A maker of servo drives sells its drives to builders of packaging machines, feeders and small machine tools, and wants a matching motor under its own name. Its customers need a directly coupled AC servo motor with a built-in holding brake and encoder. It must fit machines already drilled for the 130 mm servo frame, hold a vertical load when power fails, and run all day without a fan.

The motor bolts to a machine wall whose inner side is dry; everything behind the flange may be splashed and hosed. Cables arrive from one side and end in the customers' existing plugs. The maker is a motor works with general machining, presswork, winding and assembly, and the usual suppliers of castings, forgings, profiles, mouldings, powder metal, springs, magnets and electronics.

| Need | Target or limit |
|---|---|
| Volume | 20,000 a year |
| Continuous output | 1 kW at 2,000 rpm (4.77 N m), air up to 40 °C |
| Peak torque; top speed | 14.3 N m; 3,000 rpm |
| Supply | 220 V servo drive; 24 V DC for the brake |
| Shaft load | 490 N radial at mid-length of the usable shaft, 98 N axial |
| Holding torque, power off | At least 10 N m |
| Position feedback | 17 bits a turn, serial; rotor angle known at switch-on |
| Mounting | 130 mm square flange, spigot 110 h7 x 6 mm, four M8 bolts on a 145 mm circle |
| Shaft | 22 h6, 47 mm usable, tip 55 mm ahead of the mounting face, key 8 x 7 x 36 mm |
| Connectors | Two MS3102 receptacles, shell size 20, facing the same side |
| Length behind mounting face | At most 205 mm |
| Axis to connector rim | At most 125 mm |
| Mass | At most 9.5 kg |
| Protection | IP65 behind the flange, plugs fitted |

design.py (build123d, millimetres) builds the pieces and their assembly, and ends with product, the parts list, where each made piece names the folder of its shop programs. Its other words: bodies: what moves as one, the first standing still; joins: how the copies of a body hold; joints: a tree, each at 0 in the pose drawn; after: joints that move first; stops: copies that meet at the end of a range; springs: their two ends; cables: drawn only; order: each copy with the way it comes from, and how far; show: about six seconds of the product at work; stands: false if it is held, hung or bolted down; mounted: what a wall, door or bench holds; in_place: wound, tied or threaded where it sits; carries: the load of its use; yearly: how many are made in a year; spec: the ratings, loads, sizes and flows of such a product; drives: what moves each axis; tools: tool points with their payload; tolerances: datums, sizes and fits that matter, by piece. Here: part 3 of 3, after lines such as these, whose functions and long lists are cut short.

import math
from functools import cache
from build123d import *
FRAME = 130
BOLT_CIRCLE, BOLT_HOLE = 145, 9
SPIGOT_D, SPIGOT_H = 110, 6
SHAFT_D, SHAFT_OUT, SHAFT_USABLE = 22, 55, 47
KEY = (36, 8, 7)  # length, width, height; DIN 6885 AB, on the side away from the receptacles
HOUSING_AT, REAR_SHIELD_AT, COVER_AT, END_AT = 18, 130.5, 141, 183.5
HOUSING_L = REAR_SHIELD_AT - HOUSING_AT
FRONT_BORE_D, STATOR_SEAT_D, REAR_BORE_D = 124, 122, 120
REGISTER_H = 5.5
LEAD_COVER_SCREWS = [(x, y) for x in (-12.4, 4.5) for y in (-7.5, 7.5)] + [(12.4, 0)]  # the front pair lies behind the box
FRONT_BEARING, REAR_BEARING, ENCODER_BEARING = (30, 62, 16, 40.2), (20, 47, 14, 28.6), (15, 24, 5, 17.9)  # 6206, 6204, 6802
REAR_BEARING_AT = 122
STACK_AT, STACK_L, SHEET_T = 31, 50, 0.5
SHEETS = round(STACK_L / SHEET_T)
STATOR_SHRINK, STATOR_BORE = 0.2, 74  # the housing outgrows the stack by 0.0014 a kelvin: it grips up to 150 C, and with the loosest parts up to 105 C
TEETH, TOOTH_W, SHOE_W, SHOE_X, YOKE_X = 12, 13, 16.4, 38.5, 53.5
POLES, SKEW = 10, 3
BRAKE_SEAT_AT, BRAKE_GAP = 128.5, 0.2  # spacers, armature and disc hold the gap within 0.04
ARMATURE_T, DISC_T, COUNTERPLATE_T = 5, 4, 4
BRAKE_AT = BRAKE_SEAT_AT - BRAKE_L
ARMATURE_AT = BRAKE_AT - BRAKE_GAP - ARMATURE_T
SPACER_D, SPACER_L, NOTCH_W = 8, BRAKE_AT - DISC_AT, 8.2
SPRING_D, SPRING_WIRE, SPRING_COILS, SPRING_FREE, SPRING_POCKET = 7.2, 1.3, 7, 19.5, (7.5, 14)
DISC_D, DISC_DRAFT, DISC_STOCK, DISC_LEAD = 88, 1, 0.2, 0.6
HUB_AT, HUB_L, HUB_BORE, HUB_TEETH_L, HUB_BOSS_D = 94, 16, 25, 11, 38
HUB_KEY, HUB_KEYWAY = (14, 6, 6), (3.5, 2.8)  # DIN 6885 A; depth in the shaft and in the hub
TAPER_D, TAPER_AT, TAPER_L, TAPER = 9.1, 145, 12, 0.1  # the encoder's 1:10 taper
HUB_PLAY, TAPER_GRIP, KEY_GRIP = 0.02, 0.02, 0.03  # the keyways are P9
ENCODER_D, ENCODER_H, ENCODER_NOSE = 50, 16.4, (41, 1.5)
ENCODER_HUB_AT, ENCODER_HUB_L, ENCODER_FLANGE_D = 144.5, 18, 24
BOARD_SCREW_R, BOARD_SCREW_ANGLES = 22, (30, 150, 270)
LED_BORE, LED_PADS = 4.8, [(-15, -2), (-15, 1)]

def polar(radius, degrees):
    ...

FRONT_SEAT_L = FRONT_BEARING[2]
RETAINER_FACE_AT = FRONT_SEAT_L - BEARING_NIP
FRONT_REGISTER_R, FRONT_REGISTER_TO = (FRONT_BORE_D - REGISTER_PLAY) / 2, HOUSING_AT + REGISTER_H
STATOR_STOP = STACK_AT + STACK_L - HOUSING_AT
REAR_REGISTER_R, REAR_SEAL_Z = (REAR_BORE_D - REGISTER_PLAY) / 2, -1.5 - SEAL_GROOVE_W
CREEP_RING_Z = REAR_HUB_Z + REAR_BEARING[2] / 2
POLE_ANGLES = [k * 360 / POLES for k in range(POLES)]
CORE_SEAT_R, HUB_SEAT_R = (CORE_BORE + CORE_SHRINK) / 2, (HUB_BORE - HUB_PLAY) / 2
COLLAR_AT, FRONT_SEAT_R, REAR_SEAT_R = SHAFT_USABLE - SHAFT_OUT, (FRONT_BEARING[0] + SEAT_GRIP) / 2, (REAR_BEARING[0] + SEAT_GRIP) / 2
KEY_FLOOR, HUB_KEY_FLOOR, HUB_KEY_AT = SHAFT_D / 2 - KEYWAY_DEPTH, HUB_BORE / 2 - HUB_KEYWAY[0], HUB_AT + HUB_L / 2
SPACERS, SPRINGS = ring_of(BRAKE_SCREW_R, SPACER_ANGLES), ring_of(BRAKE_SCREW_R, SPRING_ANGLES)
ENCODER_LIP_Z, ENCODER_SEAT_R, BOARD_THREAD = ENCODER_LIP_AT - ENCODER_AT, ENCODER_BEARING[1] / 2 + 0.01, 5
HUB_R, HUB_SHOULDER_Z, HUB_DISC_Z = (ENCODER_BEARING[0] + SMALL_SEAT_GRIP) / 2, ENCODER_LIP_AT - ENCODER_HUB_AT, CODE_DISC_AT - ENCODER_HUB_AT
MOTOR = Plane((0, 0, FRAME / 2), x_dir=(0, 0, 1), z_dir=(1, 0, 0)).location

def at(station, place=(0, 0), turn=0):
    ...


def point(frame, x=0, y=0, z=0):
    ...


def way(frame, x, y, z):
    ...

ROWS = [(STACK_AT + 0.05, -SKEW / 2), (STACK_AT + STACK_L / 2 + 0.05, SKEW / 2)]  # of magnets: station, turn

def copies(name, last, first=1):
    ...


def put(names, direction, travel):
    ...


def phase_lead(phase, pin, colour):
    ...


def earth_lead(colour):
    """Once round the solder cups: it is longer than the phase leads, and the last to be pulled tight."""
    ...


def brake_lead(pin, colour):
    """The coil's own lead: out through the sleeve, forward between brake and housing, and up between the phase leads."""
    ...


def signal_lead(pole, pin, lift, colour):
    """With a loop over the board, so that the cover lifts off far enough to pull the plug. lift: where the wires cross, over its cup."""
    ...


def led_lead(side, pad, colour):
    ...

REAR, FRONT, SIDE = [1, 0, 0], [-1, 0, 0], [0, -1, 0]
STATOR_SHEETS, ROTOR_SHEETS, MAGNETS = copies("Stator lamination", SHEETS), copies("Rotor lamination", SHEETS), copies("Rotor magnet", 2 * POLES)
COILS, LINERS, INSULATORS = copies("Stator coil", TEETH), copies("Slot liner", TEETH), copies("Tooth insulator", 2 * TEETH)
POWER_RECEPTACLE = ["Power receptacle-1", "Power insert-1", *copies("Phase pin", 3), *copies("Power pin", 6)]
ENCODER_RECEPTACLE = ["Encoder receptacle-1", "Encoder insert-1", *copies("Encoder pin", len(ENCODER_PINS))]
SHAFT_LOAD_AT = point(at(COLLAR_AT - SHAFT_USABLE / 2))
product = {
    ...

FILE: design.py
    "bodies": {
        "frame": ["Housing-1"],
        "rotor": ["Shaft-1", "Shaft key-1", *ROTOR_SHEETS, *MAGNETS, "Magnet band-1", *copies("Balance ring", 2), "Front bearing inner ring-1", "Front circlip-1", "Rear bearing inner ring-1", "Rear circlip-1",
                  "Brake hub-1", "Hub key-1", "Hub circlip-1", "Encoder hub-1", *copies("Encoder bearing inner ring", 2), "Encoder circlip-1", "Code disc-1", "Encoder screw, thread lock-1",
                  "Friction disc-1"],  # the disc also floats along the hub's teeth, by half the air gap
        "armature": ["Brake armature-1"],
    },
    "joins": [
        # Both stacks are bonded by the sheets' baking varnish; the stator's is shrunk in, the rotor's pressed on
        *[[a, b, "glue"] for stack in (STATOR_SHEETS, ROTOR_SHEETS) for a, b in zip(stack, stack[1:])],
        *[[sheet, "Housing-1", "press"] for sheet in STATOR_SHEETS[:-2]],  # the last two lie in the shoulder's relief
        *[[sheet, "Shaft-1", "press"] for sheet in ROTOR_SHEETS],
        # The impregnating resin bonds liners, insulators, coils and link board
        *[[liner, COILS[k - side], "glue"] for k, liner in enumerate(LINERS) for side in (0, 1)],
        *[[half, STATOR_SHEETS[0 if k < TEETH else -1], "glue"] for k, half in enumerate(INSULATORS)],
        *[[half, COILS[k % TEETH], "glue"] for k, half in enumerate(INSULATORS)],
        *[[coil, "Link board-1", "solder"] for coil in COILS],
        *[[half, "Link board-1", "glue"] for half in INSULATORS[TEETH:]],
        *[[magnet, sheet, "glue"] for k, magnet in enumerate(MAGNETS) for sheet in ROTOR_SHEETS[k // POLES * SHEETS // 2:][4:SHEETS // 2:10]],
        *[["Magnet band-1", magnet, "glue"] for magnet in MAGNETS],
        *[[ring, sheet, "glue"] for ring, sheet in zip(copies("Balance ring", 2), (ROTOR_SHEETS[0], ROTOR_SHEETS[-1]))],  # heat takes half of their grip on the shaft
        *[[part, "Shaft-1", "press"] for part in (*copies("Balance ring", 2), "Front bearing inner ring-1", "Rear bearing inner ring-1", "Shaft key-1", "Hub key-1")],
        *[[ring, "Shaft-1", "snap"] for ring in ("Front circlip-1", "Hub circlip-1", "Rear circlip-1")],
        ["Encoder circlip-1", "Encoder hub-1", "snap"],
        ["Encoder hub-1", "Shaft-1", "press"],  # drawn up the taper by its screw
        *[[part, "Brake body-1", "glue"] for part in ("Brake coil-1", "Lead sleeve-1")],  # potted
        *[[ring, "Encoder hub-1", "press"] for ring in copies("Encoder bearing inner ring", 2)],
        *[[ring, "Encoder body-1", "glue"] for ring in copies("Encoder bearing outer ring", 2)],
        ["Code disc-1", "Encoder hub-1", "glue"],
        ["Encoder LED-1", "Encoder body-1", "glue"],
        ["Photo sensor-1", "Encoder board-1", "solder"],
        ["Sensor mask-1", "Photo sensor-1", "glue"],
        ["Board socket-1", "Encoder board-1", "solder"],
        ["Board plug-1", "Board socket-1", "press"],  # its contacts grip and its latch catches
        ["Label-1", "Housing-1", "glue"],
    ],
    "joints": [
        # The springs close the brake and its coil opens it
        {"name": "brake", "type": "slide", "on": "frame", "moves": "armature", "at": point(at(ARMATURE_AT)), "axis": REAR, "range": [0, BRAKE_GAP]},
        {"name": "shaft", "type": "hinge", "on": "frame", "moves": "rotor", "at": point(at(FRONT_SEAT_L / 2)), "axis": REAR, "after": {"brake": BRAKE_GAP}},
    ],
    "stops": [
        {"joint": "brake", "at": 0, "between": ["Brake armature-1", "Friction disc-1"]},
        {"joint": "brake", "at": BRAKE_GAP, "between": ["Brake armature-1", "Brake body-1"]},
    ],
    # Six springs of 107 N on two faces of radius 37.1 hold 14.3 N m at the lining's least friction of 0.3, and 10 N m down to 0.21.
    # At 120 C and 21.6 V the coil pulls 1130 N across the widest new gap of 0.24 and 840 N across 0.3; it opens the brake up to 0.35, which leaves 0.11 for wear.
    "springs": [{"copy": name, "from": ["armature", point(at(BRAKE_AT - BRAKE_GAP, p))], "to": ["frame", point(at(BRAKE_AT + SPRING_POCKET[1], p))]} for name, p in zip(copies("Brake spring", len(SPRINGS)), SPRINGS)],
    # Each phase is two parallel paths of two coils, 0.46 ohm, in star. With the magnets at 80 C that gives 31 mV a rpm, 5.0 N m at 5.6 A and 14.6 N m at 16.8 A.
    "drives": [{"joint": "shaft", "by": ["Stator coil-1", "Rotor magnet-1"], "rated": 4.77, "peak": 14.3, "speed": 3000 * 6, "brake": True}],
    "tools": [{"on": "Shaft-1", "at": SHAFT_LOAD_AT, "payload_kg": 50}],  # the shaft's rated side load of 490 N
    # Supply: all of it comes from the separate 220 V drive, whose cables end at the two receptacles.
    #   Motor   3 x 110 V at 2000 rpm, 5.6 A, 16.8 A peak, from the drive's inverter: pins F, I, B; 1 mm2 ETFE red, white, black; link board U, V, W
    #   Earth   pin E; 1 mm2 ETFE green and yellow; lug on the housing's bare seat
    #   Brake   24 V DC, 0.8 A, from a supply of its own through the drive's brake relay and surge suppressor: pins G, H; 0.25 mm2 ETFE red, black, the coil's own leads
    #   Encoder 5 V DC, 0.1 A, from the drive: pins S, R; RS-485 data on A, B; shield on L; plug J1 of the encoder board
    #   LED     15 mA from the encoder board's pads D4
    # At switch-on the encoder reports the rotor's angle from its commutation track and the stored zero; from the first index on it counts 17 bits.
    # The mains fuse and the overload cut-out are the drive's. The machine's stop button cuts the inverter and the brake relay; the springs then close the brake.
    "cables": [
        phase_lead("U", "F", "red plastic"), phase_lead("V", "I", "white plastic"), phase_lead("W", "B", "black plastic"),
        earth_lead("#7fb51a plastic"),
        brake_lead("G", "red plastic"), brake_lead("H", "black plastic"),
        signal_lead(1, "L", 7, "grey plastic"), signal_lead(2, "S", 3, "brown plastic"), signal_lead(3, "A", 5, "blue plastic"), signal_lead(4, "B", 0, "#20306a plastic"), signal_lead(5, "R", 1, "black plastic"),
        led_lead(1, LED_PADS[0], "red plastic"), led_lead(-1, LED_PADS[1], "black plastic"),
    ],
    "order": [
        {"put": ["Housing-1"]},
        {"group": "stator", "steps": [
            {"put": STATOR_SHEETS[:1]},
            *[put(sheet, REAR, 5) for sheet in STATOR_SHEETS[1:]],
            put(LINERS, REAR, 60),
            put(INSULATORS[:TEETH], FRONT, 10),
            put(INSULATORS[TEETH:], REAR, 10),
            {"put": COILS, "in_place": "wound"},
            put("Link board-1", REAR, 10)]},  # then impregnated, cured and tested at 1.8 kV
        put("Stator screw, thread lock-1", SIDE, 10),  # half a turn short until the stack is home
        put("@stator", FRONT, 80),  # into the housing at 170 C, which leaves 0.15 of play with the tightest parts; the phase leads lie folded in the stack's bore
        {"group": "rotor", "steps": [
            {"put": ["Shaft-1"]},
            put("Balance ring-1", REAR, 135),
            {"group": "core", "steps": [{"put": ROTOR_SHEETS[:1]}, *[put(sheet, REAR, 5) for sheet in ROTOR_SHEETS[1:]]]},
            put("@core", REAR, 130),
            put("Balance ring-2", REAR, 80),
            *[put(name, way(MOTOR, *polar(1, turn + a), 0), 10) for name, (turn, a) in zip(MAGNETS, [(turn, a) for _, turn in ROWS for a in POLE_ANGLES])],
            {"put": ["Magnet band-1"], "in_place": "wound"},
            put("Hub key-1", [0, 1, 0], 35),
            put("Brake hub-1", REAR, 70),
            put("Hub circlip-1", REAR, 55),
            put(["Rear bearing inner ring-1", "Rear bearing outer ring-1"], REAR, 40),
            put("Rear circlip-1", REAR, 25),
            put("Bearing retainer-1", FRONT, 80),
            put(["Front bearing inner ring-1", "Front bearing outer ring-1"], FRONT, 75),
            put("Front circlip-1", FRONT, 60),
            put("Front shield-1", FRONT, 85),
            put(copies("Retainer screw, thread lock", 4), REAR, 20),
            put("Front O-ring-1", REAR, 140)]},
        put("@rotor", FRONT, 145),
        put(copies("Lock washer M6", 4), FRONT, 20),
        put(copies("Body screw", 4), FRONT, 40),
        {"group": "rear end", "steps": [
            {"put": ["Rear shield-1"]},
            {"group": "brake", "steps": [
                {"put": ["Brake body-1"]},
                put("Brake coil-1", FRONT, 20),
                put("Lead sleeve-1", SIDE, 15),  # slipped over the coil's leads
                put(copies("Brake spring", len(SPRINGS)), FRONT, 20),
                put(copies("Brake spacer", 3), FRONT, 10),
                put("Brake armature-1", FRONT, 20),
                put("Friction disc-1", FRONT, 15),  # centred on a mandrel until the springs clamp it
                put("Brake counterplate-1", FRONT, 10),
                put(copies("Counterplate screw, thread lock", 3), FRONT, 25)]},
            put("@brake", FRONT, 15),
            put(copies("Brake screw, thread lock", 3), FRONT, 45),
            put("Bearing shim-1", FRONT, 50),
            put("Wave washer-1", FRONT, 50),
            put("Bearing O-ring-1", FRONT, 45),  # greased; it keeps washer and shim in the seat
            put("Rear O-ring-1", FRONT, 40),
            put("Cover O-ring-1", REAR, 10)]},
        # The brake's leads are laid out through the box's window while the rear is open, and drawn tight once it is closed.
        put("@rear end", REAR, 70),  # with the brake closed: the bearing centres it, and the shaft is turned until the hub's teeth enter the disc
        put(copies("Lock washer M6", 8, 5), REAR, 25),
        put(copies("Body screw", 8, 5), REAR, 45),
        {"group": "encoder", "steps": [
            {"put": ["Encoder body-1"]},
            put(["Encoder bearing inner ring-2", "Encoder bearing outer ring-2"], FRONT, 20),
            put("Encoder hub-1", REAR, 25),
            put("Encoder wave washer-1", FRONT, 15),
            put(["Encoder bearing inner ring-1", "Encoder bearing outer ring-1"], FRONT, 15),  # pressed just past the groove; the outer rings' glue cures under the washer's preload
            put("Encoder circlip-1", FRONT, 10),
            put("Code disc-1", REAR, 10),  # its track is centred on the turning hub within 0.003, under a camera, and its glue is then cured by UV
            put("Encoder LED-1", FRONT, 20),
            {"group": "board", "steps": [{"put": ["Encoder board-1"]}, put("Photo sensor-1", FRONT, 5), put("Sensor mask-1", FRONT, 5), put("Board socket-1", REAR, 5)]},
            put("@board", REAR, 10),  # shifted in its screw holes until all five signals are full; the controller then learns the disc's remaining error
            put(copies("Board screw, thread lock", 3), REAR, 15),
            put("Encoder leaf spring-1", FRONT, 10),
            put(copies("Leaf screw, thread lock", 2), FRONT, 15)]},
        put("@encoder", REAR, 20),
        put("Encoder screw, thread lock-1", REAR, 25),
        put(copies("Leaf screw, thread lock", 4, 3), REAR, 35),
        {"group": "cover", "steps": [
            {"put": ["Encoder cover-1"]},
            put("Receptacle gasket-2", SIDE, 10),
            put(ENCODER_RECEPTACLE, SIDE, 20),  # with its five wires soldered on and ending in the board's plug
            put(copies("Lock washer M3", 12, 9), SIDE, 25),
            put(copies("Receptacle screw", 8, 5), SIDE, 30)]},
        put("Board plug-1", REAR, 10),
        put("@cover", REAR, 35),
        put(copies("Lock washer M4", 4), REAR, 45),
        put(copies("Cover screw", 4), REAR, 55),
        put("Earth lug-1", SIDE, 10),
        put("Lock washer M4-5", SIDE, 10),
        put("Earth screw-1", SIDE, 15),
        put("Box gasket-1", SIDE, 10),
        put("Power box-1", SIDE, 15),
        put(copies("Lock washer M3", 4), SIDE, 30),
        put(copies("Box screw", 4), SIDE, 35),
        put("Lead cover-1", SIDE, 30),
        put(copies("Lead cover screw, thread lock", len(LEAD_COVER_SCREWS)), SIDE, 35),
        put("Receptacle gasket-1", SIDE, 15),
        put(POWER_RECEPTACLE, SIDE, 20),  # it lies on its side over the box while its leads are soldered and sleeved
        put(copies("Lock washer M3", 8, 5), SIDE, 25),
        put(copies("Receptacle screw", 4), SIDE, 30),
        # Commutation zero: with the brake open, direct current from U to V and W holds the rotor on a pole, and the encoder stores that angle through its serial line.
        put("Shaft key-1", [0, 1, 0], 15),
        put("Label-1", SIDE, 10),
    ],
    "show": [
        {"move": {"brake": BRAKE_GAP}, "seconds": 0.4},
        {"move": {"shaft": 180}, "seconds": 1},
        {"move": {"shaft": 90}, "seconds": 0.6},
        {"move": {"shaft": 1170}, "seconds": 2.4},
        {"move": {"shaft": 720}, "seconds": 1.2},
        {"move": {"brake": 0}, "seconds": 0.4},
    ],
    "carries": [{"on": ["Shaft-1"], "newtons": 490}],
    "tolerances": {
        "Shaft": {"general": "ISO 2768-mK", "features": [
            {"at": [SHAFT_D / 2, 0, COLLAR_AT - 5], "size": "h6", "ra": 0.8},
            {"at": [FRONT_SEAT_R, 0, FRONT_SEAT_L / 2], "size": "js5", "ra": 0.4},
            {"at": [REAR_SEAT_R, 0, REAR_BEARING_AT + REAR_BEARING[2] / 2], "size": "js5", "ra": 0.4},
            {"at": [CORE_SEAT_R, 0, STACK_AT + STACK_L / 2], "size": "js6"},
            {"at": [HUB_SEAT_R, 0, HUB_KEY_AT], "size": "js6"},
            {"at": [TAPER_D / 2, 0, TAPER_AT - 0.5], "size": "js6", "position": 0.015, "ra": 0.4},  # ground with the taper: the encoder's hub seats within 0.15
            *[{"at": [side * (width - KEY_GRIP) / 2, -floor - 1.5, z], "place": 0.02}  # the cutter holds the width to P9, and a slip gauge checks it
              for side in (-1, 1) for width, floor, z in ((KEY[1], KEY_FLOOR, KEY[0] / 2 - SHAFT_OUT), (HUB_KEY[1], HUB_KEY_FLOOR, HUB_KEY_AT))]]},
        "Encoder hub": {"datums": [[HUB_R + 0.6, 0, HUB_SHOULDER_Z], [HUB_R, 0, HUB_SHOULDER_Z / 2]], "features": [
            {"at": [HUB_R, 0, HUB_SHOULDER_Z / 2], "size": "js5", "ra": 0.4},  # ground on a taper mandrel; a plug gauge enters the taper to its mark within 0.1
            {"at": [ENCODER_FLANGE_D / 2 - 1, 0, HUB_DISC_Z], "place": 0.02}]},
        "Encoder body": {"datums": [[0, BOARD_SCREW_R, ENCODER_H], [ENCODER_SEAT_R, 0, ENCODER_LIP_Z / 2]], "features": [
            {"at": [ENCODER_SEAT_R, 0, ENCODER_LIP_Z / 2], "size": "H7"}, {"at": [ENCODER_SEAT_R - 0.5, 0, ENCODER_LIP_Z], "place": 0.02}]},
        "Front shield": {"features": [{"at": [SPIGOT_D / 2, 0, -SPIGOT_H / 2], "size": "h7", "ra": 1.6}, {"at": [FRONT_BEARING[1] / 2, 0, FRONT_SEAT_L / 2], "size": "H6", "position": 0.03, "ra": 0.8},
                                      *[{"at": [FRONT_REGISTER_R, 0, z], "size": "js6", "position": 0.03} for z in (HOUSING_AT + 0.7, FRONT_REGISTER_TO - 1.2)],
                                      {"at": [FRONT_BEARING[1] / 2 - 2, 0, 0], "place": 0.03}, {"at": [FRONT_BEARING[1] / 2 + 2, 0, RETAINER_FACE_AT], "place": 0.03}]},
        "Rear shield": {"features": [*[{"at": [REAR_REGISTER_R, 0, z], "size": "js6"} for z in (1.2 - REGISTER_H, -0.7)],
                                     *[{"at": [REAR_BEARING[1] / 2, 0, CREEP_RING_Z + z], "size": "H6", "position": 0.025, "ra": 0.8} for z in (-4, 4)]]},

        "Housing": {"general": "ISO 2768-mK", "features": [{"at": [FRONT_BORE_D / 2, 0, REGISTER_H / 2], "size": "H6"}, {"at": [STATOR_SEAT_D / 2, 0, STATOR_STOP / 2], "size": "H6"},
                                                           {"at": [REAR_BORE_D / 2, 0, HOUSING_L - REGISTER_H / 2], "size": "H6", "position": 0.02}]},
        "Stator lamination": {"features": [{"at": [(STATOR_SEAT_D + STATOR_SHRINK) / 2, 0, SHEET_T / 2], "size": [-0.055, 0.055]}]},
        "Brake hub": {"features": [{"at": [HUB_BORE / 2, 0, HUB_L / 2], "size": "H7"}]},
        "Brake spacer": {"datums": [[SPACER_D / 2 - 1, 0, 0]], "features": [{"at": [SPACER_D / 2 - 1, 0, SPACER_L], "place": 0.01}]},
        "Brake armature": {"datums": [[DISC_D / 2 - 5, 0, 0]], "features": [{"at": [DISC_D / 2 - 5, 0, ARMATURE_T], "place": 0.01, "ra": 0.8}]},
        "Friction disc": {"datums": [[DISC_D / 2 - 5, 0, 0]], "features": [{"at": [DISC_D / 2 - 5, 0, DISC_T], "place": 0.02}]},
    },
    "stands": False,
    "mounted": ["Front shield-1"],
    "spec": {
        "size": [END_AT + SHAFT_OUT, None, FRAME], "grams": 8400, "volts": 220, "watts": 1000, "rpm": 3000, "celsius": [-10, 80],
        "ambient": 70,  # round the encoder board at rated load; the motor itself works in air of 40 C
        "mates": [["Front shield-1", f"PCD {BOLT_CIRCLE}"]],
        "loads": [{"on": "Shaft-1", "newtons": 490, "way": [0, 0, -1], "at": SHAFT_LOAD_AT}, {"on": "Shaft-1", "newtons": 98, "way": REAR, "at": SHAFT_LOAD_AT}, {"joint": "shaft", "newton_metres": 14.3}],
    },
}
